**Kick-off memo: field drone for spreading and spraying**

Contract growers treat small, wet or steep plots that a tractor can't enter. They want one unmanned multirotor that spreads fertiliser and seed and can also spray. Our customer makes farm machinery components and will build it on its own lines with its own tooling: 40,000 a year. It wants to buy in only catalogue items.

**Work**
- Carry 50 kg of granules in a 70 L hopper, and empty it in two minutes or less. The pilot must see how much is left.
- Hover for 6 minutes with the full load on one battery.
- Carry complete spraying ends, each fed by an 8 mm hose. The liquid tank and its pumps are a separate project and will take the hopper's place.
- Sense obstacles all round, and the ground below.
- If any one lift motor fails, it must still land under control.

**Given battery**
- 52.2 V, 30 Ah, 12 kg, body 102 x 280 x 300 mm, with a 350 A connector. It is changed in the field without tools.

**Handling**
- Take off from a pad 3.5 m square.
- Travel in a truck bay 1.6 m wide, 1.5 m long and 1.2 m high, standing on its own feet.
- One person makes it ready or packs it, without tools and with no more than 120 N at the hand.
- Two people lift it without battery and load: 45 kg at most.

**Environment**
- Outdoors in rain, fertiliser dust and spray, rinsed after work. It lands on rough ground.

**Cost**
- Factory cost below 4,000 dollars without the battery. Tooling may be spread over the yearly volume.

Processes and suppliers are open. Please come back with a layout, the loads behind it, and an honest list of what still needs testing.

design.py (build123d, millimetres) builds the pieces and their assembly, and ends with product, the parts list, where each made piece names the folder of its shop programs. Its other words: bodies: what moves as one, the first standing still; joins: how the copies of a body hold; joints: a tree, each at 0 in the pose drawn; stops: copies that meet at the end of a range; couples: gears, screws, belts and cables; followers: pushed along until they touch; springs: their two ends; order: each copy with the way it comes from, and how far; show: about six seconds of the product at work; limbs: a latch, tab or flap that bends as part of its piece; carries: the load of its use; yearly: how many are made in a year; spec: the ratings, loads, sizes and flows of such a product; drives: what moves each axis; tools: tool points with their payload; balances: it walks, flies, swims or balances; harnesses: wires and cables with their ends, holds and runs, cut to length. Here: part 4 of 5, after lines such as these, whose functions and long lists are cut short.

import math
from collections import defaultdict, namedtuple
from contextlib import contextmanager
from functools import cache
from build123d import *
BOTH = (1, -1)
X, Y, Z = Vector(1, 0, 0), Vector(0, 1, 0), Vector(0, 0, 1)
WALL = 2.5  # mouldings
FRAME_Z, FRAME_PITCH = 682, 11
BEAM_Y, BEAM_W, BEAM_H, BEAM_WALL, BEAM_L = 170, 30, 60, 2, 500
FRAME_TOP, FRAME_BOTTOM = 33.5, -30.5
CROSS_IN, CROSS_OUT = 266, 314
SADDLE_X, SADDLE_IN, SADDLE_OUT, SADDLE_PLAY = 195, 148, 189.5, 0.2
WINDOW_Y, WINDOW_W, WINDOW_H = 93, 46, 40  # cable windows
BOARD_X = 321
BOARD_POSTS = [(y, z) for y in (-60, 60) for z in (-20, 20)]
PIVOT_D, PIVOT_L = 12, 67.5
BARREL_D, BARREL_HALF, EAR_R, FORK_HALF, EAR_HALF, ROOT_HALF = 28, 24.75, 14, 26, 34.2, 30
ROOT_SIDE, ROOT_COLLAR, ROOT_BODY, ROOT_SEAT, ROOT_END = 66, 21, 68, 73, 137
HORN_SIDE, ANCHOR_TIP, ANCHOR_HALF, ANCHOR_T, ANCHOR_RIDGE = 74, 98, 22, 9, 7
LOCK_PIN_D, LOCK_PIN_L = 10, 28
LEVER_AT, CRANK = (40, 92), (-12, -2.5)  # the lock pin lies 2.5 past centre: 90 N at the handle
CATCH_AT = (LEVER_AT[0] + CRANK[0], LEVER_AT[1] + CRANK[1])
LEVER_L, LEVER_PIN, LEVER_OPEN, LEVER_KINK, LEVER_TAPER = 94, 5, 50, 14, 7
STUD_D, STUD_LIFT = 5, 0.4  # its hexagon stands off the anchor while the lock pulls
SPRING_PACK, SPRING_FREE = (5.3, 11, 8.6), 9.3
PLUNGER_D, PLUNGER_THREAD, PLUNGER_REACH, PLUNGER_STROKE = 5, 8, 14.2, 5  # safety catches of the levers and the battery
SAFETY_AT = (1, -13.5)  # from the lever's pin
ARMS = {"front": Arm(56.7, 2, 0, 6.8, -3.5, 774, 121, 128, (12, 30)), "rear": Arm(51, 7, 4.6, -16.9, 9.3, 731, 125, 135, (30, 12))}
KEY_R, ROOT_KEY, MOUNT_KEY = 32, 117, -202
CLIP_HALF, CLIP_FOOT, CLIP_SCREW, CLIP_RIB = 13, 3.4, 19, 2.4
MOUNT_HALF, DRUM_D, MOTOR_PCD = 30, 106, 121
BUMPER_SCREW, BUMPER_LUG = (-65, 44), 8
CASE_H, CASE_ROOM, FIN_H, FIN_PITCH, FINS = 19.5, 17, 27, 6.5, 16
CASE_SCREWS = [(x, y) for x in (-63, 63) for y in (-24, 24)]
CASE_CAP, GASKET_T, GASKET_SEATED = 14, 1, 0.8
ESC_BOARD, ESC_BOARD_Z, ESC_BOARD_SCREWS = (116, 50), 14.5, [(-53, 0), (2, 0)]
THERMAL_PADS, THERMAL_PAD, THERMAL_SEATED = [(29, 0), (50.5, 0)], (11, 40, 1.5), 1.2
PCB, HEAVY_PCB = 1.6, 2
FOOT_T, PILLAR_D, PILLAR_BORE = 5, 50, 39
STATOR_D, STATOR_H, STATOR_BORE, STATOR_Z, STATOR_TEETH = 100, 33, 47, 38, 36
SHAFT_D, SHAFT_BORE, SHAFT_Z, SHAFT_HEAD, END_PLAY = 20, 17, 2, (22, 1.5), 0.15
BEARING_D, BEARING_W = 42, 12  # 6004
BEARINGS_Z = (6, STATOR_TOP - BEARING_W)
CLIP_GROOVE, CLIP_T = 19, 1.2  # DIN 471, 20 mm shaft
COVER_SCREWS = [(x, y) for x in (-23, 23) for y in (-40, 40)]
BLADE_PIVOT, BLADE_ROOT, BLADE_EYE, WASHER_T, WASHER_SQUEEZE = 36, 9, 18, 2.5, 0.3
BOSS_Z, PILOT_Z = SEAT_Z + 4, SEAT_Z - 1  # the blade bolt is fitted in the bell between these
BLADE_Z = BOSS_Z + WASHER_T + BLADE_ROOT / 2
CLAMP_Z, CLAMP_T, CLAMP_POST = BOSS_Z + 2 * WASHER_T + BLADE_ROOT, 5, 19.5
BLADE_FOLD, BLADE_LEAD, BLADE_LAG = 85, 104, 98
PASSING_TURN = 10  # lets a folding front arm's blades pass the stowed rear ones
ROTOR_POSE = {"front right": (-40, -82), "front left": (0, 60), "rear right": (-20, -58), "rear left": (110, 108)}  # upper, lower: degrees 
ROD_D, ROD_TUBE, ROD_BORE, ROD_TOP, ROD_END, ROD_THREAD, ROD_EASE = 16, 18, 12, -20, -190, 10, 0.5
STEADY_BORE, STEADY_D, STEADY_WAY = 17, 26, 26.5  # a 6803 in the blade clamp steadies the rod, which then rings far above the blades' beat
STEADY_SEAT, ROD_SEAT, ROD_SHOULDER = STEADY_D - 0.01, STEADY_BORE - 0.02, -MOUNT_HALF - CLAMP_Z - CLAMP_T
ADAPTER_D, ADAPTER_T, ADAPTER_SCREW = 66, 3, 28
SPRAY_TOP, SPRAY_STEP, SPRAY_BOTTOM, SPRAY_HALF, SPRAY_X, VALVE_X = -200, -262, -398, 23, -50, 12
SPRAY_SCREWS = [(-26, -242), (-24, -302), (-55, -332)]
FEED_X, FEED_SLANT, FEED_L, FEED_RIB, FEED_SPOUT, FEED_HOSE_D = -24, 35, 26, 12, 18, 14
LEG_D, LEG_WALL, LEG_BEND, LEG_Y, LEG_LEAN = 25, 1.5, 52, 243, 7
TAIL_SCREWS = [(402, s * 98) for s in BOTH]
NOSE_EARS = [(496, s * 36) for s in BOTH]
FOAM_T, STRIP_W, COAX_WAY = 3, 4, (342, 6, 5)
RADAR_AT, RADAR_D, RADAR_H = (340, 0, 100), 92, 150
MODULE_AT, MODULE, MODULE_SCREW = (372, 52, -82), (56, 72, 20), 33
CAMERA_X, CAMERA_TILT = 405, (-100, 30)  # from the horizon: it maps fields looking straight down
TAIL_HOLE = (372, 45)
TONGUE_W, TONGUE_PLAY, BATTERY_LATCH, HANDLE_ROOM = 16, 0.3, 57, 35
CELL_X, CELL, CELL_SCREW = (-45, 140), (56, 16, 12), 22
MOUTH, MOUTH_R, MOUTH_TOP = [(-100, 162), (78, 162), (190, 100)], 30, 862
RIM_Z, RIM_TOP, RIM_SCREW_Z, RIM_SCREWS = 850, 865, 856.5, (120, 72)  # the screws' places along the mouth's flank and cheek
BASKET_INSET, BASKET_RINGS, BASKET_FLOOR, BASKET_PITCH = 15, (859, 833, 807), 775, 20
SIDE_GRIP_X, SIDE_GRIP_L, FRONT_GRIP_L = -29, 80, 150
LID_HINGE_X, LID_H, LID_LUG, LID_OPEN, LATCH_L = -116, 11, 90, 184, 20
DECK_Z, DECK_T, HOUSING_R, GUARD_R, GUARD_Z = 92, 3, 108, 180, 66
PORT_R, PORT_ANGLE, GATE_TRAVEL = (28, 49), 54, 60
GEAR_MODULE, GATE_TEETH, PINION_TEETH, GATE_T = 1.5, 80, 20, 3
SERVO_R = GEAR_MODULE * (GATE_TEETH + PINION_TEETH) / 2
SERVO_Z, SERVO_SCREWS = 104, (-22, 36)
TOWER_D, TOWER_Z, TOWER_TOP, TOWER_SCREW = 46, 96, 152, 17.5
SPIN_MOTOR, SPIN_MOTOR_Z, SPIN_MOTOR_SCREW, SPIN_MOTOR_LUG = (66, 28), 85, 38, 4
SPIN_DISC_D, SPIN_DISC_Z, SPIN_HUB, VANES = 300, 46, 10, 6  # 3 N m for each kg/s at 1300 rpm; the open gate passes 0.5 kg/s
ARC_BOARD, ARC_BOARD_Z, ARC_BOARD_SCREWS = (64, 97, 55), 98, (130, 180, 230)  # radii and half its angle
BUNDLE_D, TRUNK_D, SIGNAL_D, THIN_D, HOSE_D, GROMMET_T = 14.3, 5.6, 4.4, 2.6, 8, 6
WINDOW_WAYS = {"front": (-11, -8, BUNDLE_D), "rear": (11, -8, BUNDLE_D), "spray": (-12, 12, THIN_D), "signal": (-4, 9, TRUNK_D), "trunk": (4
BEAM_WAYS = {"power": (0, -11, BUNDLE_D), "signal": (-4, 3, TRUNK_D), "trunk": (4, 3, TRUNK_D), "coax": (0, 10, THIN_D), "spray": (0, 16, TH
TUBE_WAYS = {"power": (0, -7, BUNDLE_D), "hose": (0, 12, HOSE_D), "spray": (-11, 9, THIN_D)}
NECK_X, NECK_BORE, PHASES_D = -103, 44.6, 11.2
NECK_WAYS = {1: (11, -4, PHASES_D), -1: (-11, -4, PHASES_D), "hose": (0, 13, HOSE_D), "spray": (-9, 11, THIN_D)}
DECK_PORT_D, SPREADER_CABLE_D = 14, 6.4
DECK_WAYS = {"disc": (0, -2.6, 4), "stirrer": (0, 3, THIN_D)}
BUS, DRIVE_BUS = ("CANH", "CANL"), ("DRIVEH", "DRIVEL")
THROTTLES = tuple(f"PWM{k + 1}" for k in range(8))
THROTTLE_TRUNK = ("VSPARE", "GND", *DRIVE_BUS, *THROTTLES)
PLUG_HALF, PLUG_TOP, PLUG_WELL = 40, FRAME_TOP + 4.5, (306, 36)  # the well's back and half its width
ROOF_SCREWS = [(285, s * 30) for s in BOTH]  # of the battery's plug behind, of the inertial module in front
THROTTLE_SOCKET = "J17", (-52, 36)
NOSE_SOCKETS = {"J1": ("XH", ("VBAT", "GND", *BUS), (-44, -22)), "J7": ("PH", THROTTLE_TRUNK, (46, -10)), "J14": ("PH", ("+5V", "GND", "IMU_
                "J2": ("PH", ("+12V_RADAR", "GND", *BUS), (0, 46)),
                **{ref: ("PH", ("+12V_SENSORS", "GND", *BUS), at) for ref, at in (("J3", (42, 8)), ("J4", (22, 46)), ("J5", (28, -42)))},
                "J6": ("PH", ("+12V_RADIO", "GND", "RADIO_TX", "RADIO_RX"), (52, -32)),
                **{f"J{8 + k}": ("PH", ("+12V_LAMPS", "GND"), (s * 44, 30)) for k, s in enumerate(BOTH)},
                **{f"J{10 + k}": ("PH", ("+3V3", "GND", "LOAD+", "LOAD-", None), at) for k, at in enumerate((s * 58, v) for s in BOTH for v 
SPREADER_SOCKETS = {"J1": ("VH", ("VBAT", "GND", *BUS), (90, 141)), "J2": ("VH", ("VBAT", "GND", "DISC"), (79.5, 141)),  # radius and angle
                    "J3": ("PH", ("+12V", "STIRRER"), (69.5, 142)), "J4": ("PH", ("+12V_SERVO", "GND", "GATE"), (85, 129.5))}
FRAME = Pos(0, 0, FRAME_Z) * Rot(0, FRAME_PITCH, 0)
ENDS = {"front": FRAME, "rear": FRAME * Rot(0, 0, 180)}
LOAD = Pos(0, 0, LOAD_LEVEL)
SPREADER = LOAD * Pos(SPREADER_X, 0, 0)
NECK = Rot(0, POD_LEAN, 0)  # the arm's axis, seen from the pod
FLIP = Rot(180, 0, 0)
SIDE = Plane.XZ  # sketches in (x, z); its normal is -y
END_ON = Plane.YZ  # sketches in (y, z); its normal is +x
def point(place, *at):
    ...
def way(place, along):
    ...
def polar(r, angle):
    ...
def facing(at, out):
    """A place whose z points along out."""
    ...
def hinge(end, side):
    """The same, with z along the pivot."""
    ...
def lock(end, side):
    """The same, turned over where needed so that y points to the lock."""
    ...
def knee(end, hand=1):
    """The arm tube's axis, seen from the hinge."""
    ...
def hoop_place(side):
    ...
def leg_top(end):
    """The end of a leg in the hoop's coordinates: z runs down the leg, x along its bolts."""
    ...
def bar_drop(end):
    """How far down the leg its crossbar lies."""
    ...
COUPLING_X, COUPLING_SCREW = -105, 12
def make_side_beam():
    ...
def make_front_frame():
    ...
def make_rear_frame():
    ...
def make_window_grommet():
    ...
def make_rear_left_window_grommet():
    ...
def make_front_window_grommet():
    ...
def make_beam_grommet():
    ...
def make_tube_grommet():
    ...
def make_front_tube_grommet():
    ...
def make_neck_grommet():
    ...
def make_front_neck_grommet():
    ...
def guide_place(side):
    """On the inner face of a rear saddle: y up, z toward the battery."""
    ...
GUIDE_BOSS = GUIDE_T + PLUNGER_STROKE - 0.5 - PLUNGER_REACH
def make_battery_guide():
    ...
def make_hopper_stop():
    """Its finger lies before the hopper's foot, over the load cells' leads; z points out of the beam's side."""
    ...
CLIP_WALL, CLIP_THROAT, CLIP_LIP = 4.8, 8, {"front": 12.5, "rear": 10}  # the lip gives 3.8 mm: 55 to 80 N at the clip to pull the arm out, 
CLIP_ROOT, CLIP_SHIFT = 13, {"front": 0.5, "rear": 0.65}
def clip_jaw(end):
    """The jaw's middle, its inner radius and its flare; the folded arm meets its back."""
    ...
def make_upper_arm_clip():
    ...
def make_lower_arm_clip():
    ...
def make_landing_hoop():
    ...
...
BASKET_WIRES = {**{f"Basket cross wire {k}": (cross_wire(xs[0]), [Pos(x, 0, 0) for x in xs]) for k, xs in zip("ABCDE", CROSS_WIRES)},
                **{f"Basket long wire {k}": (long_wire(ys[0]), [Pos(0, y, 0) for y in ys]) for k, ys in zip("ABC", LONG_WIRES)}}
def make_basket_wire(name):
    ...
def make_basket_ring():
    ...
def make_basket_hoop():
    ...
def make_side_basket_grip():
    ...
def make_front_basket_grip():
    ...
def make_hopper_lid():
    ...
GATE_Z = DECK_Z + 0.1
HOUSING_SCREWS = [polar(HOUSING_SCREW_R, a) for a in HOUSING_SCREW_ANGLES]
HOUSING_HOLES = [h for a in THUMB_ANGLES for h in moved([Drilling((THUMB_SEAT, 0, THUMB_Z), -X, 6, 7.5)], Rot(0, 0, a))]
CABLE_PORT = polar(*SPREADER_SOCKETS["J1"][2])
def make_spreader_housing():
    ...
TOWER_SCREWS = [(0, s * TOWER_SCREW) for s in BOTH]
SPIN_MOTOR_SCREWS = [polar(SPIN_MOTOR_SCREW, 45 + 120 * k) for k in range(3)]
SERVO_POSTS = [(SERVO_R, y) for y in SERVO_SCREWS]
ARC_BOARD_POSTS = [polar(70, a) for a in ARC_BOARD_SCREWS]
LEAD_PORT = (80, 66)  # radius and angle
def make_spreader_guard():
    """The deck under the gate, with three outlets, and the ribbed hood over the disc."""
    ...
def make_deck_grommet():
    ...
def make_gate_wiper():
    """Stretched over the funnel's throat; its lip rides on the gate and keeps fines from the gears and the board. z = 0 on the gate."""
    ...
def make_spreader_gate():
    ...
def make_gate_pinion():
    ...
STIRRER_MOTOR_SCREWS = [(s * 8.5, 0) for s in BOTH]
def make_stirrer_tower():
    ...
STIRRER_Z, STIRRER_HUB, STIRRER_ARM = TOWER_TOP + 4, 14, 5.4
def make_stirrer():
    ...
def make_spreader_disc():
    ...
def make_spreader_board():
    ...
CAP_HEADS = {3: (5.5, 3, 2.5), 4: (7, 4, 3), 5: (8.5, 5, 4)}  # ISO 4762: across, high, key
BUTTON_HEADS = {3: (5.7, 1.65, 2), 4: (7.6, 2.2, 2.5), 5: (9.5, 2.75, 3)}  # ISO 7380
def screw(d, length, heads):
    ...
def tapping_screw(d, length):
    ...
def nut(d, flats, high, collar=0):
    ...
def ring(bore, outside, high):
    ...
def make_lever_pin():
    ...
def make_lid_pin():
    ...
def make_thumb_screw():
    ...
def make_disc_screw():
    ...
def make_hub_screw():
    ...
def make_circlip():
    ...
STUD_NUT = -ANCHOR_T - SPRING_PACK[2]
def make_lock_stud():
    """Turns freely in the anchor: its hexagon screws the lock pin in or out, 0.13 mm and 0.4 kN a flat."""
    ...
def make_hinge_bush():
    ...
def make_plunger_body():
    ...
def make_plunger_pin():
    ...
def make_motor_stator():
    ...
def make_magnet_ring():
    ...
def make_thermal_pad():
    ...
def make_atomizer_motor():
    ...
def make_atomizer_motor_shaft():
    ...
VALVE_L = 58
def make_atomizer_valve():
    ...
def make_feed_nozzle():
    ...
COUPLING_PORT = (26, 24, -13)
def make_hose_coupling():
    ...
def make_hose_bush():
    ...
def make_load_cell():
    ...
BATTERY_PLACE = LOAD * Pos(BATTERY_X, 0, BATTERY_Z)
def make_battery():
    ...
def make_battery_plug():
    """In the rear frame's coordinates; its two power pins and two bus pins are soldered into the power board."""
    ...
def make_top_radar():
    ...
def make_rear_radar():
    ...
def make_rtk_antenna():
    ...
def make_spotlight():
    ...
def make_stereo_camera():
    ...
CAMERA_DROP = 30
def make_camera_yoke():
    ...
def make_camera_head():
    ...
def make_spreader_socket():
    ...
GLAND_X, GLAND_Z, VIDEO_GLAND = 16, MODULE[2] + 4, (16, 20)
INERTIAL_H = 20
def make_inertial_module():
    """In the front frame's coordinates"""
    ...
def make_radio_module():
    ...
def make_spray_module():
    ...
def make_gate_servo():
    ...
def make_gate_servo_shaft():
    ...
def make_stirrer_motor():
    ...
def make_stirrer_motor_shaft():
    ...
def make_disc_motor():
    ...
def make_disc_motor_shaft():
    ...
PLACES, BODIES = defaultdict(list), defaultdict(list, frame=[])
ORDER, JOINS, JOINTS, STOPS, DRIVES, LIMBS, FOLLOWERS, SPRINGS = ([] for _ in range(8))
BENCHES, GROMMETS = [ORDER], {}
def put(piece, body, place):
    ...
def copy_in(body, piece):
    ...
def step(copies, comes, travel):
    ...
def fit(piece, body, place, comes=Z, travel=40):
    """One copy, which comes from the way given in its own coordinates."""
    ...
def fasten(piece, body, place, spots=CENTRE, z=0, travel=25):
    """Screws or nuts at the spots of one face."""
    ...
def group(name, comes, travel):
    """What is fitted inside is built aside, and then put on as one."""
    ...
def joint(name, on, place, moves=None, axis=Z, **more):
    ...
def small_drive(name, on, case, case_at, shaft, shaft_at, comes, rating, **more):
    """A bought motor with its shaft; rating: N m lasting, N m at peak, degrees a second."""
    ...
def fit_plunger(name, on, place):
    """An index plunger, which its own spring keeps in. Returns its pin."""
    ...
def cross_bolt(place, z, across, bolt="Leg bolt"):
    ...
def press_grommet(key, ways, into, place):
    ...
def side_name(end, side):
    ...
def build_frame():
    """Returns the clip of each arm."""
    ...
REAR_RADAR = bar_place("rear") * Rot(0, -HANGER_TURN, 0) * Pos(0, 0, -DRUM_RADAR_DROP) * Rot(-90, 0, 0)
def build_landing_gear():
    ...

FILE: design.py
def build_motor(name, arm, at, turn, hand, carries_rod):
    """Returns its stator."""
    with group(name, way(at, Z), 40):
        base = fit("Motor base", arm, at)
        races = []
        for z, s in zip(BEARINGS_Z, (-1, 1)):
            step(pair := [put("Bearing outer ring", arm, at * Pos(0, 0, z)), put("Bearing inner ring", name, at * Pos(0, 0, z))], way(at, Z * s), 25)
            JOINS.append([pair[0], base, "press"])
            races.append(pair[1])
        stator = fit("Motor stator", arm, at, Z, 45)
        with group(name + " bell", way(at, Z), 80):
            bell, shaft = fit("Motor bell", name, at * Rot(0, 0, turn)), fit("Motor shaft", name, at, Z, 95)
            magnets = fit(name.split()[0].title() + " magnet ring", name, at, -Z, 90)
        clip = fit("Circlip", name, at * Pos(0, 0, GROOVE_TOP - CLIP_T), -Z, 15)
        JOINS.extend([[stator, base, "glue"], [shaft, bell, "press"], [magnets, bell, "glue"], [clip, shaft, "snap"], *([race, shaft, "glue"] for race in races)])
        if carries_rod:
            fit("Rod adapter", arm, at * FLIP)
            fasten("Small screw", arm, at * FLIP, [h.at[:2] for h in BASE_HOLES], ADAPTER_T)
    for x, y in MOTOR_SCREWS:
        BENCHES[-1].append({"put": [put("Flange screw, thread lock", arm, at * Pos(x, y, FOOT_T))], "path": [list(way(at, Z * 16)), list(way(at, (0, y, 0)))]})
    joint(name, arm, at, axis=Z * hand)
    DRIVES.append({"joint": name, "by": [stator, magnets], "rated": 11, "peak": 19, "speed": 12000})
    return stator


def build_rotor(name, at, upright, piece, turn):
    spin = at * Rot(0, 0, turn)
    fit("Cooling cover", name, spin)
    fasten("Cooling cover screw", name, spin, COVER_SCREWS, COVER_TOP)
    fasten("Blade washer", name, spin, BLADE_PIVOTS, BOSS_Z)
    for k, spot in enumerate(BLADE_PIVOTS):
        root = spin * Rot(0, 0, 180 * k) * Pos(BLADE_PIVOT, 0, BLADE_Z) * upright
        step([blade := put(piece, f"{name} blade {k + 1}", root)], way(at, Z), 30)
        washer = fit("Friction washer", name, spin * Pos(*spot, CLAMP_Z - WASHER_T))
        joint(f"{name} blade {k + 1}", name, root, range=[-BLADE_LAG, BLADE_LEAD] if piece == "CCW blade" else [-BLADE_LEAD, BLADE_LAG], holds_by=[washer, blade])
    fit("Bored blade clamp" if name.startswith("rear") and "lower" in name else "Blade clamp", name, spin)
    fasten("Clamp screw, thread lock", name, spin, CLAMP_POSTS, CLAMP_Z + CLAMP_T, 30)
    JOINS.extend([bolt, copy_in(name, "Motor bell"), "glue"] for bolt in fasten("Blade bolt", name, spin, BLADE_PIVOTS, CLAMP_Z + CLAMP_T, 35))  # thread lock

def build_atomizer(name, arm, pod):
    rotor, at = name.replace("atomizer", "lower rotor"), pod * Pos(0, 0, ROD_SHOULDER)
    step(steady := [put("Rod bearing outer ring", rotor, at), put("Rod bearing inner ring", arm, at)], way(pod, -Z), 20)
    with group(name + " rod", way(pod, -Z), 140):
        rod_, collar = fit("Spray rod", arm, pod), fit("Rod collar", arm, pod, -Z, 50)
    fit("Atomizer back shell", arm, pod, Y)
    motor_at = pod * Pos(SPRAY_X, 0, SPRAY_MOTOR_Z)
    motor, _ = small_drive(name, arm, "Atomizer motor", motor_at, "Atomizer motor shaft", motor_at, -Y, (0.08, 0.2, 72000))
    valve = fit("Atomizer valve", arm, pod * Pos(VALVE_X, 0, SPRAY_STEP), -Y)
    nozzle = fit("Feed nozzle", arm, pod * FEED_PLACE, -Y)
    shell = fit("Atomizer shell", arm, pod, -Y)
    fasten("Plastics screw", arm, pod * SIDE.location, SPRAY_SCREWS, WALL, 35)
    fit("Atomizer disc", name, disc_at := motor_at * Pos(0, 0, -14), -Z, 15)
    fit("Hub screw", name, disc_at * FLIP, Z, 12)
    JOINS.extend([[collar, rod_, "glue"], [steady[0], copy_in(rotor, "Bored blade clamp"), "press"], [steady[1], rod_, "glue"]])
    JOINS.append([rod_, copy_in(arm, "Rod adapter"), "glue"])  # thread lock
    return {"motor": motor, "valve": valve, "nozzle": nozzle, "shell": shell}


def build_catch(name, at):
    """The hinge's bushes, and the sprung stud by which the lock's tension is set; it gives as the lever goes over centre. Returns its cross pin."""
    frame, body = name.split()[0].title() + " frame-1", name + " stud"
    for turn in (Pos(), FLIP):
        JOINS.append([fit("Hinge bush", "frame", at * turn * Pos(0, 0, BARREL_HALF), Z, 25), frame, "press"])
    seat, under_nut = (at * facing((x, CATCH_AT[1], 0), -X) for x in (-ANCHOR_T, STUD_NUT))
    step([spring := put("Lock spring", "frame", seat)], way(at, Z), 35)
    step([put("Spring nut", body, under_nut)], way(at, Z), 35)
    with group(body, way(at, X), 30):
        stud = fit("Lock stud", body, at * Pos(0, CATCH_AT[1], 0))
        fit("Jam nut", body, at * Plane((CATCH_AT[0] - LOCK_PIN_D / 2, CATCH_AT[1], 0), x_dir=Y, z_dir=-X).location, -Z, 20)
        pin = fit("Lock pin", body, at * Pos(*CATCH_AT), X, 15)
    joint(body, "frame", at * Pos(0, CATCH_AT[1], 0), axis=X, type="slide", range=[-STUD_LIFT, STUD_LIFT])
    STOPS.append({"joint": body, "at": -STUD_LIFT, "between": [stud, frame]})
    SPRINGS.append({"copy": spring, "from": ["frame", list(seat.position)], "to": [body, list(under_nut.position)]})
    return pin


def spring_lip(name, end, clip, tube):
    """The clip's lip bends aside as the tube passes the throat."""
    x, y, tall, _ = clip_jaw(end)
    piece, number = clip.split("-")
    at, out, s, lip = PLACES[piece][int(number) - 1], tall + CLIP_WALL + 1, -math.copysign(1, y), name + " clip lip"
    low, high = sorted((root := y + s * (CLIP_ROOT + 0.5), y + s * (out + 3)))
    LIMBS.append({"name": lip, "of": clip, "box": [[x - out, low, -CLIP_HALF - 1], [x + out, high, CLIP_HALF + 1]],
                  "at": list(point(at, x - tall, root, 0)), "axis": list(way(at, Z * s)), "range": [0, 6.5]})
    FOLLOWERS.append({"joint": lip, "between": [lip, tube], "toward": -1})


def build_lever(name, piece, arm, at, root):
    """The safety catch sits in its lower cheek, and snaps into the root's lug as the lever shuts."""
    lever = fit(piece, name, at, X, 35)
    BENCHES[-1][-1]["turn"] = {"at": list(at.position), "axis": list(way(at, Z)), "angle": LEVER_OPEN}
    JOINS.append([fit("Lever pin", arm, at * Pos(0, 0, -LOCK_PIN_L / 2), Z, 30), root, "press"])
    down = -math.copysign(1, way(at, Z).Z)
    joint(name, arm, at, range=[0, LEVER_OPEN], after={name + " catch": PLUNGER_STROKE})
    hinged = JOINTS[-1]
    hinged["holds_by"] = [fit_plunger(name + " catch", name, at * facing((*SAFETY_AT, down * (LEVER_HALF - 0.13)), Z * down)), root]
    STOPS.append({"joint": name, "at": 0, "between": [lever, root]})
    return lever


FOLDED, TUCKED = {}, {}  # what is set by hand before each arm folds, and afterwards


def build_arm(end, side, clip):
    """Returns what the wiring needs to know of it."""
    name = side_name(end, side)
    arm, pivot, hand = name + " arm", ENDS[end] * hinge(end, side), -side
    tube_at = pivot * knee(end, hand)
    pod = tube_at * Pos(ARMS[end].length, 0, 0) * NECK.inverse()
    found = {"pod": pod, "tube": tube_at, "stators": [], "rotors": []}
    ready = FOLDED[name] = {name + " lever catch": PLUNGER_STROKE, name + " lever": LEVER_OPEN}
    catch = build_catch(name, ENDS[end] * lock(end, side))
    with group(arm, way(pivot, X), 40):
        root = fit(name.capitalize() + " arm root", arm, pivot)
        tube = fit(end.title() + " arm tube", arm, tube_at, X, 80)
        press_grommet(("tube", end, side), TUBE_WAYS, tube, pod * NECK * END_ON.offset(MOUNT_KEY - 14).location)
        mount = put("Motor mount", arm, pod)
        step([mount], way(tube_at, X), 80)
        press_grommet(("neck", end, side), NECK_WAYS, mount, pod * NECK * END_ON.offset(NECK_X).location)
        BENCHES[-1][-1] = {"put": BENCHES[-1][-1]["put"], "path": [list(way(tube_at, X * -36)), list(way(tube_at, Y * 70))]}  # through the box's open side
        JOINS.extend([[tube, root, "glue"], [tube, mount, "glue"]])
        for k, x in enumerate(2 * (ARMS[end].length + MOUNT_KEY, ROOT_KEY)):
            fasten("Key screw, thread lock", arm, tube_at * Rot(90 * k, 0, 0), [(x, 0)], KEY_R)
        for up, turn, pose, splay in zip(BOTH, (Pos(), FLIP), ROTOR_POSE[name], ARMS[end].splay):
            rotor, at = f"{name} {'upper' if up > 0 else 'lower'} rotor", pod * turn * Pos(0, 0, MOUNT_HALF)
            angle = round(pose - math.degrees(math.atan2(way(pod, X).Y, way(pod, X).X)))
            found["stators"].append(build_motor(rotor, arm, at, up * angle, hand, end == "rear" and up < 0))
            found["rotors"].append((rotor, at, turn, "CCW blade" if hand * up > 0 else "CW blade", up * angle))
            ready |= {rotor: hand * up * ((180 - angle) % 360 - 180), f"{rotor} blade 1": hand * BLADE_FOLD, f"{rotor} blade 2": -hand * BLADE_FOLD}
            TUCKED[rotor] = ready[rotor] + up * (90 - splay)
        if end == "front":
            ready[name + " lower rotor"] += PASSING_TURN
        for piece, turn in (("Pod bumper", Pos()), ("Pod bumper back", FLIP)):
            fit(piece, arm, pod, way(turn, Y), 90)
            fasten("Small screw", arm, pod * turn * Rot(-90, 0, 0), BUMPER_SCREWS, BUMPER_LUG + WALL, 60)
    fit("Pivot pin", arm, pivot * Pos(0, 0, PIVOT_L / 2), Z, 70)
    fit("Pivot washer", arm, pivot * FLIP * Pos(0, 0, PIVOT_L / 2), Z, 10)
    fit("Key screw, thread lock", arm, pivot * FLIP * Pos(0, 0, PIVOT_L / 2 + 1.2), Z, 15)
    lever = build_lever(name + " lever", "Lock lever" if end == "front" else name.capitalize() + " lock lever", arm, ENDS[end] * lock(end, side) * Pos(*LEVER_AT), root)
    FOLLOWERS.append({"joint": name + " stud", "between": [catch, lever], "toward": -1})
    spring_lip(name, end, clip, tube)
    joint(name + " fold", "frame", pivot, arm, Z * side, range=[0, ARMS[end].fold], holds_by=[lever, catch])  # folded, the clip holds it
    STOPS.extend([{"joint": name + " fold", "at": 0, "between": [root, end.title() + " frame-1"]}, {"joint": name + " fold", "at": ARMS[end].fold, "between": [tube, clip]}])
    return found


def build_controllers(arm, pod):
    """Returns the two boards. Each is screwed to the mount with its solder side out, where its leads are soldered, trimmed and varnished before the case shuts it in."""
    boards = []
    for s in BOTH:
        at = pod * case_place(s) * Pos(0, 0, GASKET_SEATED)
        fit("Controller gasket", arm, pod * case_place(s))
        boards.append(fit("Speed controller board", arm, at * Pos(0, 0, ESC_BOARD_Z) * FLIP, -Z))
        fasten("Small screw", arm, at, ESC_BOARD_SCREWS, ESC_BOARD_Z)
        with group(f"{arm} case {s:+}", way(at, Z), 45):
            case = fit("Controller case", arm, at)
            JOINS.extend([pad_, case, "glue"] for pad_ in fasten("Thermal pad", arm, at * FLIP, THERMAL_PADS, -ESC_BOARD_Z - THERMAL_SEATED))
        fasten("Case screw", arm, at, CASE_SCREWS, CASE_H, 30)
    return boards


def fit_on_stud(piece, at, nut_piece="Stud nut"):
    copy = fit(piece, "frame", at, Z, 25)
    fit(nut_piece, "frame", at * FLIP * Pos(0, 0, WALL), Z, 14)
    return copy


BOARD_PLACE = END_ON.offset(BOARD_X).location
CAMERA_PLACE = FRAME * Pos(CAMERA_X, 0, CHIN_Z) * FLIP


def build_electronics():
    tail = ENDS["rear"]
    JOINS.append([fit("Battery plug", "frame", tail), "Power distribution board-1", "solder"])
    fit("Inertial module", "frame", FRAME)
    for at in ENDS.values():
        fasten("Cover screw", "frame", at, ROOF_SCREWS, PLUG_TOP)
    JOINS.append([fit("Plug gasket", "frame", tail * Pos(0, 0, PLUG_TOP)), "Battery plug-1", "glue"])
    for end, piece in zip(ENDS, ("Nose foam strip", "Tail foam strip")):
        JOINS.append([fit(piece, "frame", ENDS[end] * END_ON.offset(CROSS_OUT - 0.6).location), end.title() + " frame-1", "glue"])
    JOINS.append([fit("Nose roof gasket", "frame", FRAME * Pos(0, 0, FRAME_TOP)), "Front frame-1", "glue"])
    for piece, at, thick in (("Power distribution board", tail, HEAVY_PCB), ("Flight control board", FRAME, PCB)):
        fit(piece, "frame", at * BOARD_PLACE)
        fasten("Small screw", "frame", at * BOARD_PLACE, BOARD_POSTS, thick)
    with group("tray", way(tail, -Z), 110):
        fit("Tail tray", "frame", tail)
        fit_on_stud("Spreader socket", tail * Pos(*TAIL_HOLE, TAIL_Z) * FLIP)
    JOINS.append([fit("Tail gasket", "frame", tail * Pos(0, 0, FRAME_TOP)), "Tail tray-1", "glue"])
    with group("tail", way(tail, Z), 110):
        fit("Tail cover", "frame", tail)
        for at in RTK_SPOTS:
            fit_on_stud("RTK antenna", tail * level("rear", at))
    with group("nose", way(FRAME, Z), 110):
        fit("Nose cover", "frame", FRAME)
        fit_on_stud("Top radar", FRAME * level("front", RADAR_AT), "Radar nut")
        for at in LAMP_PLACES:
            fit_on_stud("Spotlight", FRAME * at)
        fit("Stereo camera", "frame", FRAME * STEREO_PLACE, -Z, 20)
        fasten("Small screw", "frame", FRAME * STEREO_PLACE, [(s * STEREO_SCREW, 0) for s in BOTH])
    with group("chin", way(FRAME, -Z), 60):
        chin = fit("Chin cover", "frame", FRAME)
        JOINS.append([fit("Nose gasket", "frame", FRAME * Pos(0, 0, FRAME_BOTTOM)), chin, "glue"])
        for piece, s in (("Radio module", 1), ("Spray module", -1)):
            fit(piece, "frame", FRAME * Pos(MODULE_AT[0], s * MODULE_AT[1], MODULE_AT[2]), Z, 70)
        fasten("Plastics screw", "frame", FRAME, MODULE_SCREWS, MODULE_AT[2] + WALL)
        small_drive("camera tilt", "frame", "Camera yoke", CAMERA_PLACE, "Camera head", CAMERA_PLACE * Pos(0, 0, CAMERA_DROP), Z, (0.03, 0.08, 90), axis=Y, range=[FRAME_PITCH + angle for angle in CAMERA_TILT])
        fit("Stud nut", "frame", CAMERA_PLACE * FLIP * Pos(0, 0, WALL), Z, 14)
    for at in ENDS.values():
        fasten("Cover screw", "frame", at, COVER_POSTS, FRAME_TOP + WALL, 70)
        fasten("Cover screw", "frame", at * FLIP, COVER_POSTS, WALL - FRAME_BOTTOM, 80)
    fasten("Plastics screw", "frame", FRAME * FLIP, NOSE_EARS, WALL - FRAME_BOTTOM)
    fasten("Plastics screw", "frame", tail, TAIL_SCREWS, SEATED_Z + WALL, 35)


def build_spreader():
    def up(z, x=0):
        return SPREADER * Pos(x, 0, z)

    with group("spreader", -Z, 55):
        guard = fit("Spreader guard", "frame", SPREADER)
        press_grommet(("deck",), DECK_WAYS, guard, SPREADER * Rot(0, 0, LEAD_PORT[1]) * Pos(LEAD_PORT[0], 0, DECK_Z - DECK_T + GROMMET_T / 2) * Rot(0, 180, 0))
        gate = fit("Spreader gate", "gate", up(GATE_Z))
        joint("gate", "frame", up(GATE_Z))
        pinion = fit("Gate pinion", "gate servo", at := up(GATE_Z, SERVO_R) * Rot(0, 0, 180 / PINION_TEETH))  # shut in between deck and shoulder
        small_drive("gate servo", "frame", "Gate servo", up(SERVO_Z, SERVO_R), "Gate servo shaft", at, Z, (0.25, 0.5, 240), range=[-GATE_TRAVEL * GATE_TEETH / PINION_TEETH, 0])
        fasten("Plastics screw", "frame", SPREADER, SERVO_POSTS, SERVO_Z + WALL)
        with group("tower", Z, 30):
            fit("Stirrer tower", "frame", SPREADER)
            small_drive("stirrer", "frame", "Stirrer motor", up(TOWER_TOP - WALL), "Stirrer motor shaft", up(STIRRER_Z), -Z, (0.8, 2, 360))
            fasten("Small screw", "frame", SPREADER, STIRRER_MOTOR_SCREWS, TOWER_TOP)
        fasten("Plastics screw", "frame", SPREADER * FLIP, TOWER_SCREWS, DECK_T - TOWER_Z)
        small_drive("spreader disc", "frame", "Disc motor", up(SPIN_MOTOR_Z), "Disc motor shaft", up(SPIN_DISC_Z), -Z, (1.6, 3.2, 7800))
        fasten("Plastics screw", "frame", SPREADER * FLIP, [(x, -y) for x, y in SPIN_MOTOR_SCREWS], SPIN_MOTOR_LUG - SPIN_MOTOR_Z)
        fit("Spreader board", "frame", up(ARC_BOARD_Z))
        fasten("Plastics screw", "frame", SPREADER, ARC_BOARD_POSTS, ARC_BOARD_Z + PCB)
        with group("housing", Z, 110):
            housing = fit("Spreader housing", "frame", SPREADER)
            JOINS.append([fit("Gate wiper", "frame", up(GATE_Z + GATE_T), -Z, 20), housing, "press"])
        for hole in HOUSING_HOLES:  # knurled and melted in
            JOINS.append([fit("Thread insert", "frame", SPREADER * facing(hole.at, -hole.along), Z, 10), housing, "press"])
        fasten("Plastics screw", "frame", SPREADER * FLIP, HOUSING_SCREWS, DECK_T - DECK_Z)
        fit("Stirrer", "stirrer", up(STIRRER_Z), Z, 60)
        fit("Hub screw", "stirrer", up(STIRRER_Z + STIRRER_HUB))
        fit("Spreader disc", "spreader disc", up(SPIN_DISC_Z), -Z)
        fit("Disc screw", "spreader disc", up(SPIN_DISC_Z) * FLIP)
    for hole in HOUSING_HOLES:
        fit("Thumb screw", "frame", SPREADER * facing(hole.at, -hole.along), Z, 20)
    return {"follows": "gate", "drive": "gate servo", "ratio": -PINION_TEETH / GATE_TEETH, "between": [gate, pinion]}


def build_basket(rim):
    """Resistance-welded at its crossings; it hangs in the mouth by its top ring, and lifts out by three grips."""
    flank, front = MOUTH[0][1] - BASKET_INSET, MOUTH[2][0] - BASKET_INSET
    with group("basket", Z, 110):
        wires = []
        for kind in ("long", "cross"):
            step(layer := [put(name, "frame", LOAD * at) for name, (_, places) in BASKET_WIRES.items() if kind in name for at in places], Z, 100)
            wires += layer
        hoops = [fit("Basket hoop", "frame", LOAD * Pos(0, 0, z), Z, 70) for z in BASKET_RINGS[:0:-1]]
        top = fit("Basket ring", "frame", LOAD * Pos(0, 0, BASKET_RINGS[0]), Z, 15)
        JOINS.extend([[top, rim, "rests"], *([wire, band, "weld"] for wire in wires for band in (top, *hoops))])
        for kind, x, y, out, length in (*(("Side", SIDE_GRIP_X, s * flank, Y * s, SIDE_GRIP_L) for s in BOTH), ("Front", front, 0, X, FRONT_GRIP_L)):
            grip = fit(kind + " basket grip", "frame", LOAD * Plane((x, y, BASKET_RINGS[0]), x_dir=out, z_dir=out.cross(Z)).offset(-length / 2).location, Y, 15)
            JOINS.append([grip, top, "snap"])


def build_payload():
    hopper = fit("Hopper", "frame", LOAD, Z, 620)
    JOINS.extend([hopper, f"Load cell-{k + 1}", "rests"] for k in range(4))
    battery = fit("Battery", "frame", BATTERY_PLACE, Z, 460)
    JOINS.extend([battery, f"Battery guide-{k + 1}", "rests"] for k in range(2))
    fit_plunger("battery latch", "frame", guide_place(1) * facing((0, BATTERY_LATCH, GUIDE_BOSS), -Z))  # rides up the tongue and snaps into its pocket
    rim = fit("Hopper rim", "frame", LOAD)
    for at in RIM_SCREW_PLACES:
        cross_bolt(LOAD * at * Pos((RIM_OUT - RIM_IN) / 2 - 0.08, 0, 0), RIM_SCREW_Z, RIM_OUT + RIM_IN + 0.08, "Rim bolt")
    build_basket(rim)
    lid = fit("Hopper lid", "lid", at := LOAD * Pos(LID_HINGE_X, 0, RIM_TOP) * Rot(0, -LID_OPEN, 0), -Z)
    for hole in LID_PIN_HOLES:
        JOINS.append([fit("Lid pin", "frame", LOAD * facing(Vector(hole.at) + hole.along * 5, -hole.along), Z, 15), rim, "press"])
    joint("lid", "frame", at, axis=Y, range=[0, LID_OPEN], holds_by="hand", after={"lid latch": LATCH_OPEN})
    STOPS.extend({"joint": "lid", "at": angle, "between": [lid, rim]} for angle in (0, LID_OPEN))


def out_of_the_way(hand):
    """A rear arm folded, with its lever laid flat."""
    return {f"rear {hand} fold": ARMS["rear"].fold, f"rear {hand} lever": 0}


CLIPS = build_frame()
build_landing_gear()
BUILT = {(end, side): build_arm(end, side, CLIPS[end, side]) for end in ("rear", "front") for side in BOTH}
for fold in (j for j in JOINTS if j["name"].endswith("fold")):  # on each side the rear arm folds first
    end, hand, _ = fold["name"].split()
    fold["after"] = FOLDED[f"front {hand}"] | FOLDED[f"rear {hand}"] | (out_of_the_way(hand) if end == "front" else {})
build_electronics()
build_payload()
GATE_GEARS = build_spreader()
for (end, side), found in BUILT.items():
    name = side_name(end, side)
    found["boards"] = build_controllers(name + " arm", found["pod"])
    for rotor in found["rotors"]:
        build_rotor(*rotor)
    if end == "rear":
        found |= build_atomizer(name + " atomizer", name + " arm", found["pod"])


# ---------------------------------------------------------------- wiring
# 52.2 V, fused 3 A and 1 A: power board > two trunks > two diodes > the flight processor's own 5 V and 3.3 V. Either feed keeps it running.
# 12 V, four converters of 1 A on the flight board, behind a fuse of their own: top radar; rear radar and cameras; radio; spotlights.
# 52.2 V, fused 8 A: power board > spray module > two atomizer motors, 5.3 A on a spent pack.
# 52.2 V, fused 8 A: power board > tail socket > spreader board > disc motor, and 12 V for gate servo and stirrer, 6.2 A on a spent pack.
# Each speed controller has its own screened throttle line; a 250 kbit/s CAN bus of the drives alone backs these up and stops them.
# Battery, radars, cameras, spray module and spreader share a second bus. The stereo camera sends distances.

def socket(board, ref, **more):
    return {"board": board + "-1", "ref": ref, "keyed": "polarised, and labelled like its socket", **more}


def lead(copy, place, at=(0, 0, 0), out=-Z, by="lead", **more):
    return {"on": copy, "by": by, "at": list(point(place, *at)), "out": list(way(place, out).normalized()), **more}


def hold(place, at=(0, 0, 0), along=X, **how):
    return {"at": list(point(place, *at)), "along": list(way(place, along)), **how}


def via(place, *points, side=1):
    return [list(point(place, x, side * y, z)) for x, y, z in points]


def grommet(key, hole):
    copy, place, holes = GROMMETS[key]
    return hold(place, (*holes[hole][:2], 0), Z, by=copy)


def harness(name, after, ends, runs, cover=None, **cores):
    """runs: lists of ends by name, holds and points. The free lengths come from CUT_LENGTHS."""
    holds, lengths, laid = {}, iter(CUT_LENGTHS.get(name, ())), []
    for run in runs:
        laid.append(steps := [])
        for stop in run:
            if isinstance(stop, dict):
                key = next((key for key, known in holds.items() if known == stop), f"h{len(holds) + 1}")
                holds[key] = stop
            steps.append(key if isinstance(stop, dict) else stop)
            if not isinstance(stop, list) and stop is not run[-1]:
                steps.append(next(lengths, 0))
    HARNESSES.append({"name": name, "after": after, "ends": ends, "holds": holds, "runs": [{"via": run, "cover": cover} if cover else run for run in laid], **cores})


def cable(name, after, start, route, end, kind, d, nets=(), amps=0.1, supply=""):
    """One cable from end to end; its first two cores carry the supply, and may have a size of their own."""
    cores = [[net, str(pin), str(pin), colour + supply * (pin < 3), amps if pin < 3 or net == "W" else 0.05] for pin, (net, colour) in enumerate(zip(nets, COLOURS), 1)]
    harness(name, after, {"a": start, "b": end}, [["a", *route, "b"]], cables=[{"kind": kind, "d": d, "from": "a", "to": "b", **({"cores": cores} if cores else {})}])


def leads(nets, sizes, amps):
    """Single wires from end a to end b, pin to pin; the first two carry the supply."""
    return [[net, f"a.{pin}", f"b.{pin}", f"{size} silicone {colour}", amps if pin < 3 else 0.05] for pin, (net, size, colour) in enumerate(zip(nets, sizes, COLOURS), 1)]


def window_to_beam(end, side, window_hole, beam_hole):
    y, z, _ = BEAM_WAYS[beam_hole]
    return [grommet(("window", end, side), window_hole), *via(ENDS[end], (288 + y, 126, z), (277 + y, 159 + y / 2, z), side=side), grommet(("beam", end, side), beam_hole)]


def tail_to_nose(side, window_hole, beam_hole):
    """side: as the front frame sees it."""
    return window_to_beam("rear", -side, window_hole, beam_hole) + window_to_beam("front", side, window_hole, beam_hole)[::-1]


def through_arm(end, side, hole):
    """Past the hinge and along the tube, which takes up the slack that folding needs."""
    x, y, _ = TUBE_WAYS[hole]
    return [*via(ENDS[end] * hinge(end, side), (0, x - side * 41, y)), *via(BUILT[end, side]["tube"], (ROOT_SEAT, x, y), (300, x, y)), grommet(("tube", end, side), hole)]


def wire_arm(end, side):
    found, name, row = BUILT[end, side], side_name(end, side).capitalize(), end == "front"
    tail, at_tail, neck = ENDS["rear"], -side if row else side, found["pod"] * NECK
    index = 2 * row + (at_tail < 0)
    ends = {f"p{k}": socket(POWER, f"J{2 + 2 * index + k}", by="XT90", fitted_in_place=True) for k in (0, 1)}
    ends |= {"bus": socket(POWER, f"J{10 + index}", fitted_in_place=True), **{f"e{k}": {"board": board, "ref": "J1"} for k, board in enumerate(found["boards"])}}
    y, z = WINDOW_Y + WINDOW_WAYS[end][0], -13 if row else 13
    fan, fork = hold(tail, (345, at_tail * y, -8)), hold(neck, (-196, 0, TUBE_WAYS["power"][1]))
    if row:
        route = [*window_to_beam("rear", at_tail, end, "power"), grommet(("beam", end, side), "power")]
    else:
        route = [grommet(("window", end, side), end), *via(tail, (288, 128, -2), (290, 165, 0), side=side)]
    runs = [[fan, *via(tail, (392 - 12 * k, 58, z), side=at_tail), f"p{k}"] for k in (0, 1)] + [[fan, *via(tail, (384, (y + 55) / 2, 1.8 * z), side=at_tail), "bus"]]
    runs += [[fan, *route, *through_arm(end, side, "power"), fork], [fork, "e0"], [fork, "e1"]]
    signals = [(*DRIVE_BUS, THROTTLES[2 * index + k] + ">PWM", "GND>RETURN") for k in (0, 1)]
    harness(name + " arm", LAST_BOARD, ends, runs,
            wires=[[net, f"p{k}.{pin}", f"e{k}.{pin}", "AWG10 silicone " + colour, DRIVE_AMPS] for k in (0, 1) for pin, (net, colour) in enumerate(zip(("VBAT", "GND"), COLOURS), 1)],
            cables=[{"kind": "4x0.08 screened twisted pair cable", "d": 3.8, "from": "bus", "to": f"e{k}",
                     "cores": [[net, str(4 * k + pin), str(2 + pin), colour, 0.05] for pin, (net, colour) in enumerate(zip(nets, COLOURS[2:]), 1)]} for k, nets in enumerate(signals)])
    for s, board, stator, (rotor, at, *_) in zip(BOTH, found["boards"], found["stators"], found["rotors"]):
        harness(rotor.capitalize(), LAST_BOARD, {"a": {"board": board, "ref": "J2", "after": board}, "b": lead(stator, at, (-37.5, 9, STATOR_Z - 5), row=list(way(at, Y)), pitch=5.5)},
                [["a", grommet(("neck", end, side), s), *via(neck, (-54, 11, -3), side=s), *via(at, (-42, 9, 0)), "b"]],
                wires=[[phase, f"a.{pin}", f"b.{pin}", "AWG10 silicone black", PHASE_AMPS] for pin, phase in enumerate("UVW", 1)])


def wire_atomizer(side):
    """The couplings' inlets stand free: pumps and flow meter belong to the spray tank, whose place the hopper takes."""
    found, name = BUILT["rear", side], side_name("rear", side).capitalize()
    pod, tail = found["pod"], ENDS["rear"]
    x, y, z = COUPLING_PORT

    def down_the_rod(aside):
        return [(0, aside, level) for level in range(ROD_TOP, ROD_END, -40)]

    cable(name + " hose", found["valve"], lead(f"Hose coupling-{1 + (side > 0)}", tail, (x - COUPLING_X, side * (BEAM_Y + y), z - BEAM_H / 2), X, "fitting"),
          [*via(tail, (170, 199, -33), (205, 203, -4), (232, 200, 8), side=side), hold(PLACES["Hose bush"][side > 0], along=Z, by=f"Hose bush-{1 + (side > 0)}"),
           *through_arm("rear", side, "hose"), grommet(("neck", "rear", side), "hose"),
           *via(pod, (-50, 0, 17), (-12, 1, 5), *down_the_rod(1.8))], lead(found["valve"], pod, (VALVE_X, 0, SPRAY_STEP + 10), Z, "fitting"), HOSE, HOSE_D)
    cable(name + " feed", found["shell"], lead(found["valve"], pod, (VALVE_X, 0, SPRAY_STEP - VALVE_L), by="fitting"), [],
          lead(found["nozzle"], pod * FEED_PLACE, (0, 0, FEED_L), Z, "fitting"), FEED_HOSE, FEED_HOSE_D)
    cable(name + " atomizer", LAST_BOARD, lead("Spray module-1", PLACES["Spray module"][0], (side * GLAND_X, 0, GLAND_Z), Z, "M5 3", fitted_in_place=True, amps=3),
          [*window_to_beam("front", -side, "spray", "spray"), grommet(("beam", "rear", side), "spray"), *through_arm("rear", side, "spray"), grommet(("neck", "rear", side), "spray"),
           *via(pod, (-50, -3, 9), (-12, -6, 2), *down_the_rod(-4.4), (-4, -5, -232), (-36, 0, -295))],
          lead(found["motor"], pod, (SPRAY_X + 12, 0, SPRAY_MOTOR_Z + SPRAY_MOTOR_H), Z, "solder", after=found["motor"]), "3x0.14 flex cable", THIN_D, "UVW", 2.2)


def wire_nose():
    def module(name, ref, end, route=(), amps=0.5, d=SIGNAL_D, **more):
        nets = [net for net in NOSE_SOCKETS[ref][1] if net]
        cable(name, LAST_BOARD, socket(FLIGHT, ref, **more), route, end, f"{len(nets)}x0.14 twisted pair cable", d, nets, amps)

    for piece, k, ref, at, amps in (("Top radar", 0, "J2", (0, 0, -13), 1), ("Stereo camera", 0, "J4", (0, 0, -18), 0.2), ("Camera yoke", 0, "J5", (-1.3, 0, -10), 0.3),
                                    ("Spotlight", 0, "J8", (0, 0, -10), 0.4), ("Spotlight", 1, "J9", (0, 0, -10), 0.4)):
        module(f"{piece} {k + 1}", ref, lead(f"{piece}-{k + 1}", PLACES[piece][k], at), via(FRAME, (372, -16, 42)) if ref == "J2" else (), amps)
    radio = PLACES["Radio module"][0]
    module("Radio module", "J6", lead("Radio module-1", radio, (0, 0, GLAND_Z), Z))
    module("Inertial module", "J14", lead("Inertial module-1", FRAME, (295, -14, FRAME_TOP + INERTIAL_H), Z), via(FRAME, (322, -22, 72), (348, -26, 60)), 0.1, THIN_D)
    cable("Video", "Camera yoke-1", lead("Camera yoke-1", CAMERA_PLACE, (2.2, 0, -10)), via(FRAME, (402, 12, -26), (394, 48, -12)), lead("Radio module-1", radio, (*VIDEO_GLAND, GLAND_Z), Z, "SMA"), "coax", THIN_D)
    leg = hoop_place(1) * leg_top("rear")
    ties = [hold(leg, (0, -(LEG_D + TRUNK_D) / 2, z), Z, tie="Landing hoop-1") for z in (110, 220, 320)]
    module("Rear radar", "J3", lead("Rear radar-1", REAR_RADAR, (0, 0, HANGER_Y + 16), Z),
           [*window_to_beam("front", 1, "signal", "signal"), grommet(("beam", "rear", -1), "signal"), *via(ENDS["rear"], (280, -158, 4), (282, -120, 4), (274, -85, -10), (273, -88, -48), (272, -132, -70)), *ties,
            *via(leg, (22, -36, bar_drop("rear")))], 0.4, TRUNK_D, fitted_in_place=True)
    for k, (s, x) in enumerate((s, x) for s in BOTH for x in CELL_X):
        lane, top = BEAM_Y - (9 if x > 0 else 13), (BEAM_H + THIN_D) / 2
        tapes = [hold(FRAME, (spot, s * lane, top), by="tape", on=f"Side beam-{1 + (s < 0)}") for spot in (180, 90, 10) if spot > x]
        module(f"Load cell {k + 1}", f"J{10 + k}", lead(f"Load cell-{k + 1}", PLACES["Load cell"][k], (13, -s * CELL[1] / 2, 5), (1, -0.5 * s, 0)),
               [*via(FRAME, (335, 98 + 6 * (x > 0), 45), side=s), hold(FRAME, (285, s * (lane - 41), FRAME_TOP + THIN_D / 2), by="tape", on="Front frame-1"), *via(FRAME, (225, lane - 10, 38), (SADDLE_X, lane, 36), side=s), *tapes], 0.01, THIN_D)
    cable("Trunk", LAST_BOARD, socket(POWER, "J14", fitted_in_place=True), [*via(ENDS["rear"], (372, 90, -38), (372, 112, 10)), *tail_to_nose(-1, "signal", "signal")], socket(FLIGHT, "J1"),
          "4x0.34 twisted pair cable", TRUNK_D, ("VNOSE>VBAT", "GND", *BUS), 1.1)
    cable("Throttle trunk", LAST_BOARD, socket(POWER, THROTTLE_SOCKET[0], fitted_in_place=True), [*via(ENDS["rear"], (368, -76, 24)), *tail_to_nose(1, "trunk", "trunk"), *via(FRAME, (366, 72, -4))],
          socket(FLIGHT, "J7"), "12x0.08 twisted pair cable", TRUNK_D, THROTTLE_TRUNK)
    cable("Spray module", LAST_BOARD, socket(POWER, "J16", fitted_in_place=True), [*via(ENDS["rear"], (372, 76, 26)), *tail_to_nose(-1, "trunk", "trunk")],
          lead("Spray module-1", PLACES["Spray module"][0], (0, 0, GLAND_Z), Z), "4x0.34 twisted pair cable", TRUNK_D, ("VSPRAY", "GND", *BUS), 5.3, " 0.75 mm2")
    for k, s in enumerate(BOTH):
        cable(f"RTK antenna {k + 1}", LAST_BOARD, lead(f"RTK antenna-{k + 1}", PLACES["RTK antenna"][k], (0, 0, -10)),
              [*via(ENDS["rear"], *((COAX_WAY[0], y, SEATED_Z + 2.5) for y in (130, 118)), (350, 98, 24), side=s), *tail_to_nose(-s, "coax", "coax")],
              lead("Radio module-1", PLACES["Radio module"][0], (s * GLAND_X, 0, GLAND_Z), Z, "SMA", fitted_in_place=True), "coax", THIN_D)

def wire_spreader():
    board, at, nets = "Spreader board", PLACES["Spreader socket"][0], ("VBAT", "GND", *BUS)
    sizes = ("AWG18", "AWG18", "AWG22", "AWG22")
    harness("Spreader outlet", LAST_BOARD, {"a": socket(POWER, "J15", fitted_in_place=True), "b": lead("Spreader socket-1", at, (0, 0, -10))}, [["a", "b"]], "twisted", wires=leads(("VLOAD>VBAT", *nets[1:]), sizes, SPREADER_AMPS))
    cable("Spreader", "@housing", socket(board, "J1", fitted_in_place=True),
          [hold(SPREADER, (*CABLE_PORT, 138), Z, by="Spreader housing-1"), *via(LOAD, (-160, 55, 170), (-235, 38, 200), (-320, 0, 290))],
          lead("Spreader socket-1", at, (0, 0, 14), Z, "M12 power 4", after="@spreader"), "4x0.75 twisted pair cable", SPREADER_CABLE_D, nets, SPREADER_AMPS)
    harness("Disc motor", board + "-1", {"a": socket(board, "J2", fitted_in_place=True), "b": lead("Disc motor-1", PLACES["Disc motor"][0], (*polar(SPIN_MOTOR[0] / 2, 62), -9), (*polar(1, 62), 0))},
            [["a", *via(SPREADER, (*polar(80, 128), 127), (*polar(81, 80), 116)), grommet(("deck",), "disc"), "b"]], "twisted", wires=leads(SPREADER_SOCKETS["J2"][1], ("AWG20", "AWG20", "AWG22"), 5.8))
    glued = {"by": "glue", "on": "Spreader guard-1"}
    for ref, copy, start, out, route, amps in (
            ("J3", "Stirrer motor", (0, 0, -44), -Z, [*via(SPREADER, (*polar(70, 105), 116)), grommet(("deck",), "stirrer"),
                                                      hold(SPREADER, (*polar(42, 69), DECK_Z - DECK_T - THIN_D / 2), (*polar(1, 69), 0), **glued), *via(SPREADER, (*polar(14, 69), 87.5))], 0.5),
            ("J4", "Gate servo", (6, 27, 16), Y, [hold(SPREADER, (0, 92, DECK_Z + THIN_D / 2), **glued), *via(SPREADER, (*polar(93, 60), 106))], 1)):
        nets = SPREADER_SOCKETS[ref][1]
        cable(copy, board + "-1", socket(board, ref, fitted_in_place=ref == "J3"), route, lead(copy + "-1", PLACES[copy][0], start, out), f"{len(nets)}x0.22 cable", THIN_D, nets, amps)


HARNESSES = []
POWER, FLIGHT, LAST_BOARD = "Power distribution board", "Flight control board", "Flight control board-1"
DRIVE_AMPS, PHASE_AMPS, SPREADER_AMPS = 34, 45, 6.2  # a drive's supply in hover; a phase at the rated 11 N m
HOSE, FEED_HOSE = "yellow PU hose 8x5.5", "yellow silicone hose 14x8"
COLOURS = ("red", "black", "white", "blue", "green", "yellow", "grey", "pink", "brown", "violet", "orange", "white-blue")
CUT_LENGTHS = {
    "Rear right arm": [135, 105, 115, 33, 698, 20, 64, 64],
    "Rear right upper rotor": [52, 120],
    "Rear right lower rotor": [52, 125],
    "Rear left arm": [135, 105, 115, 33, 698, 20, 64, 64],
    "Rear left upper rotor": [52, 120],
    "Rear left lower rotor": [52, 125],
    "Front left arm": [120, 90, 130, 33, 130, 495, 674, 20, 64, 64],
    "Front left upper rotor": [52, 120],
    "Front left lower rotor": [52, 125],
    "Front right arm": [120, 90, 130, 33, 130, 495, 674, 20, 64, 64],
    "Front right upper rotor": [52, 120],
    "Front right lower rotor": [52, 125],
    "Rear right hose": [150, 660, 120, 358],
    "Rear right feed": [63],
    "Rear right atomizer": [145, 130, 496, 617, 120, 475],
    "Rear left hose": [150, 660, 120, 358],
    "Rear left feed": [63],
    "Rear left atomizer": [205, 130, 496, 617, 120, 475],
    "Top radar 1": [120],
    "Stereo camera 1": [150],
    "Camera yoke 1": [130],
    "Spotlight 1": [160],
    "Spotlight 2": [160],
    "Radio module": [85],
    "Inertial module": [140],
    "Video": [150],
    "Spray module": [120, 120, 496, 120, 140],
    "Throttle trunk": [125, 120, 496, 120, 120],
    "Rear radar": [88, 120, 496, 435, 115, 105, 195],
    "Load cell 1": [110, 125, 95, 85, 45],
    "Load cell 2": [115, 125, 29],
    "Load cell 3": [110, 125, 95, 85, 45],
    "Load cell 4": [115, 125, 29],
    "Trunk": [190, 120, 496, 120, 95],
    "RTK antenna 1": [100, 110, 496, 110, 220],
    "RTK antenna 2": [100, 110, 496, 110, 135],
    "Spreader outlet": [105],
    "Spreader": [22, 520],
    "Disc motor": [130, 60],
    "Stirrer motor": [115, 47, 55],
    "Gate servo": [75, 125],
}
for end, side in BUILT:
    wire_arm(end, side)
for side in BOTH:
    wire_atomizer(side)
wire_nose()
wire_spreader()


# ---------------------------------------------------------------- the product

if __name__ == "__main__":
    side_beam = make_side_beam()
    front_frame = make_front_frame()
    rear_frame = make_rear_frame()
    battery_guide = make_battery_guide()
    hopper_stop = make_hopper_stop()
    window_grommet = make_window_grommet()
    rear_left_window_grommet = make_rear_left_window_grommet()
    front_window_grommet = make_front_window_grommet()
    beam_grommet = make_beam_grommet()
    tube_grommet = make_tube_grommet()
    front_tube_grommet = make_front_tube_grommet()
    neck_grommet = make_neck_grommet()
    front_neck_grommet = make_front_neck_grommet()
    upper_arm_clip = make_upper_arm_clip()
    lower_arm_clip = make_lower_arm_clip()
    landing_hoop = make_landing_hoop()
    front_left_leg_bracket = make_front_left_leg_bracket()
    front_right_leg_bracket = make_front_right_leg_bracket()
    rear_left_leg_bracket = make_rear_left_leg_bracket()
    rear_right_leg_bracket = make_rear_right_leg_bracket()
    leg_tee_half = make_leg_tee_half()
    leg_tee_back = make_leg_tee_back()
    crossbar = make_crossbar()
    radar_hanger = make_radar_hanger()
    front_left_arm_root = make_front_left_arm_root()
    front_right_arm_root = make_front_right_arm_root()
    rear_left_arm_root = make_rear_left_arm_root()
    rear_right_arm_root = make_rear_right_arm_root()
    pivot_pin = make_pivot_pin()
    lock_pin = make_lock_pin()
    lock_lever = make_lock_lever()
    rear_left_lock_lever = make_rear_left_lock_lever()
    rear_right_lock_lever = make_rear_right_lock_lever()
    motor_mount = make_motor_mount()
    pod_bumper = make_pod_bumper()
    pod_bumper_back = make_pod_bumper_back()
    controller_case = make_controller_case()
    controller_gasket = make_controller_gasket()
    speed_controller_board = make_speed_controller_board()
    motor_base = make_motor_base()
    motor_shaft = make_motor_shaft()
    motor_bell = make_motor_bell()
    cooling_cover = make_cooling_cover()
    blade_clamp = make_blade_clamp()
    bored_blade_clamp = make_bored_blade_clamp()
    blade_bolt = make_blade_bolt()
    ccw_blade = make_ccw_blade()
    cw_blade = make_cw_blade()
    rod_adapter = make_rod_adapter()
    spray_rod = make_spray_rod()
    rod_collar = make_rod_collar()
    atomizer_shell = make_atomizer_shell()
    atomizer_back_shell = make_atomizer_back_shell()
    atomizer_disc = make_atomizer_disc()
    nose_cover = make_nose_cover()
    chin_cover = make_chin_cover()
    tail_cover = make_tail_cover()
    tail_tray = make_tail_tray()
    plug_gasket = make_plug_gasket()
    tail_gasket = make_tail_gasket()
    nose_gasket = make_nose_gasket()
    nose_roof_gasket = make_nose_roof_gasket()
    tail_foam_strip = make_tail_foam_strip()
    nose_foam_strip = make_nose_foam_strip()
    power_distribution_board = make_power_distribution_board()
    flight_control_board = make_flight_control_board()
    hopper = make_hopper()
    hopper_rim = make_hopper_rim()
    basket_ring = make_basket_ring()
    basket_hoop = make_basket_hoop()
    basket_cross_wire_a = make_basket_wire("Basket cross wire A")
    basket_cross_wire_b = make_basket_wire("Basket cross wire B")
    basket_cross_wire_c = make_basket_wire("Basket cross wire C")
    basket_cross_wire_d = make_basket_wire("Basket cross wire D")
    basket_cross_wire_e = make_basket_wire("Basket cross wire E")
    basket_long_wire_a = make_basket_wire("Basket long wire A")
    basket_long_wire_b = make_basket_wire("Basket long wire B")
    basket_long_wire_c = make_basket_wire("Basket long wire C")
    side_basket_grip = make_side_basket_grip()
    front_basket_grip = make_front_basket_grip()
    hopper_lid = make_hopper_lid()
    spreader_housing = make_spreader_housing()
    spreader_guard = make_spreader_guard()
    deck_grommet = make_deck_grommet()
    spreader_gate = make_spreader_gate()
    gate_wiper = make_gate_wiper()
    gate_pinion = make_gate_pinion()
    stirrer_tower = make_stirrer_tower()
    stirrer = make_stirrer()
    spreader_disc = make_spreader_disc()
    spreader_board = make_spreader_board()
    front_arm_tube = make_front_arm_tube()
    rear_arm_tube = make_rear_arm_tube()
    lock_stud = make_lock_stud()
    hinge_bush = make_hinge_bush()
    lock_spring = ring(*SPRING_PACK)
    plunger_body = make_plunger_body()
    plunger_pin = make_plunger_pin()
    motor_stator = make_motor_stator()
    front_magnet_ring = make_magnet_ring()
    rear_magnet_ring = make_magnet_ring()
    circlip = make_circlip()
    thermal_pad = make_thermal_pad()
    atomizer_motor = make_atomizer_motor()
    atomizer_motor_shaft = make_atomizer_motor_shaft()
    atomizer_valve = make_atomizer_valve()
    hose_bush = make_hose_bush()
    feed_nozzle = make_feed_nozzle()
    hose_coupling = make_hose_coupling()
    load_cell = make_load_cell()
    battery = make_battery()
    battery_plug = make_battery_plug()
    top_radar = make_top_radar()
    rear_radar = make_rear_radar()
    rtk_antenna = make_rtk_antenna()
    spotlight = make_spotlight()
    stereo_camera = make_stereo_camera()
    camera_yoke = make_camera_yoke()
    camera_head = make_camera_head()
    spreader_socket = make_spreader_socket()
    radio_module = make_radio_module()
    inertial_module = make_inertial_module()
    spray_module = make_spray_module()
    gate_servo = make_gate_servo()
    gate_servo_shaft = make_gate_servo_shaft()
    stirrer_motor = make_stirrer_motor()
    stirrer_motor_shaft = make_stirrer_motor_shaft()
    disc_motor = make_disc_motor()
    disc_motor_shaft = make_disc_motor_shaft()
    lever_pin = make_lever_pin()
    lid_pin = make_lid_pin()
    hub_screw = make_hub_screw()
    disc_screw = make_disc_screw()
    thumb_screw = make_thumb_screw()
    frame_bolt = screw(5, 40, BUTTON_HEADS)
    flange_screw = screw(5, 12, CAP_HEADS)
    key_screw = screw(5, 10, BUTTON_HEADS)
    leg_bolt = screw(4, 40, BUTTON_HEADS)
    clamp_screw = screw(4, 30, CAP_HEADS)
    cover_screw = screw(4, 10, BUTTON_HEADS)
    bar_bolt = screw(4, 35, BUTTON_HEADS)
    rim_bolt = screw(4, 16, BUTTON_HEADS)
    thread_insert = ring(5, 6, -6)
    case_screw = screw(3, 25, CAP_HEADS)
    cooling_cover_screw = screw(3, 10, BUTTON_HEADS)
    small_screw = screw(3, 8, BUTTON_HEADS)
    beam_screw = tapping_screw(4.2, 9.5)
    plastics_screw = tapping_screw(2.9, 9.5)
    lock_nut = nut(4, 7, 3.2, 1.8)
    stud_nut = nut(12, 18, 6)
    radar_nut = nut(16, 24, 8)
    pivot_washer = ring(5.3, 15, 1.2)
    blade_washer = ring(13, 24, WASHER_T)
    friction_washer = ring(13, 24, WASHER_T + WASHER_SQUEEZE)
    jam_nut = nut(STUD_D, 8, 4.7)
    spring_nut = nut(STUD_D, 8, 4.7, 1.5)
    bearing_outer_ring = ring(27.2, BEARING_D, BEARING_W)
    bearing_inner_ring = ring(SHAFT_D, 27, BEARING_W)
    rod_bearing_outer_ring = ring(20.2, STEADY_D, CLAMP_T)
    rod_bearing_inner_ring = ring(STEADY_BORE, 20, CLAMP_T)
    assembly = Compound(children=[
        *[place * side_beam for place in PLACES["Side beam"]],  # Side beam
        *[place * front_frame for place in PLACES["Front frame"]],  # Front frame
        *[place * rear_frame for place in PLACES["Rear frame"]],  # Rear frame
        *[place * battery_guide for place in PLACES["Battery guide"]],  # Battery guide
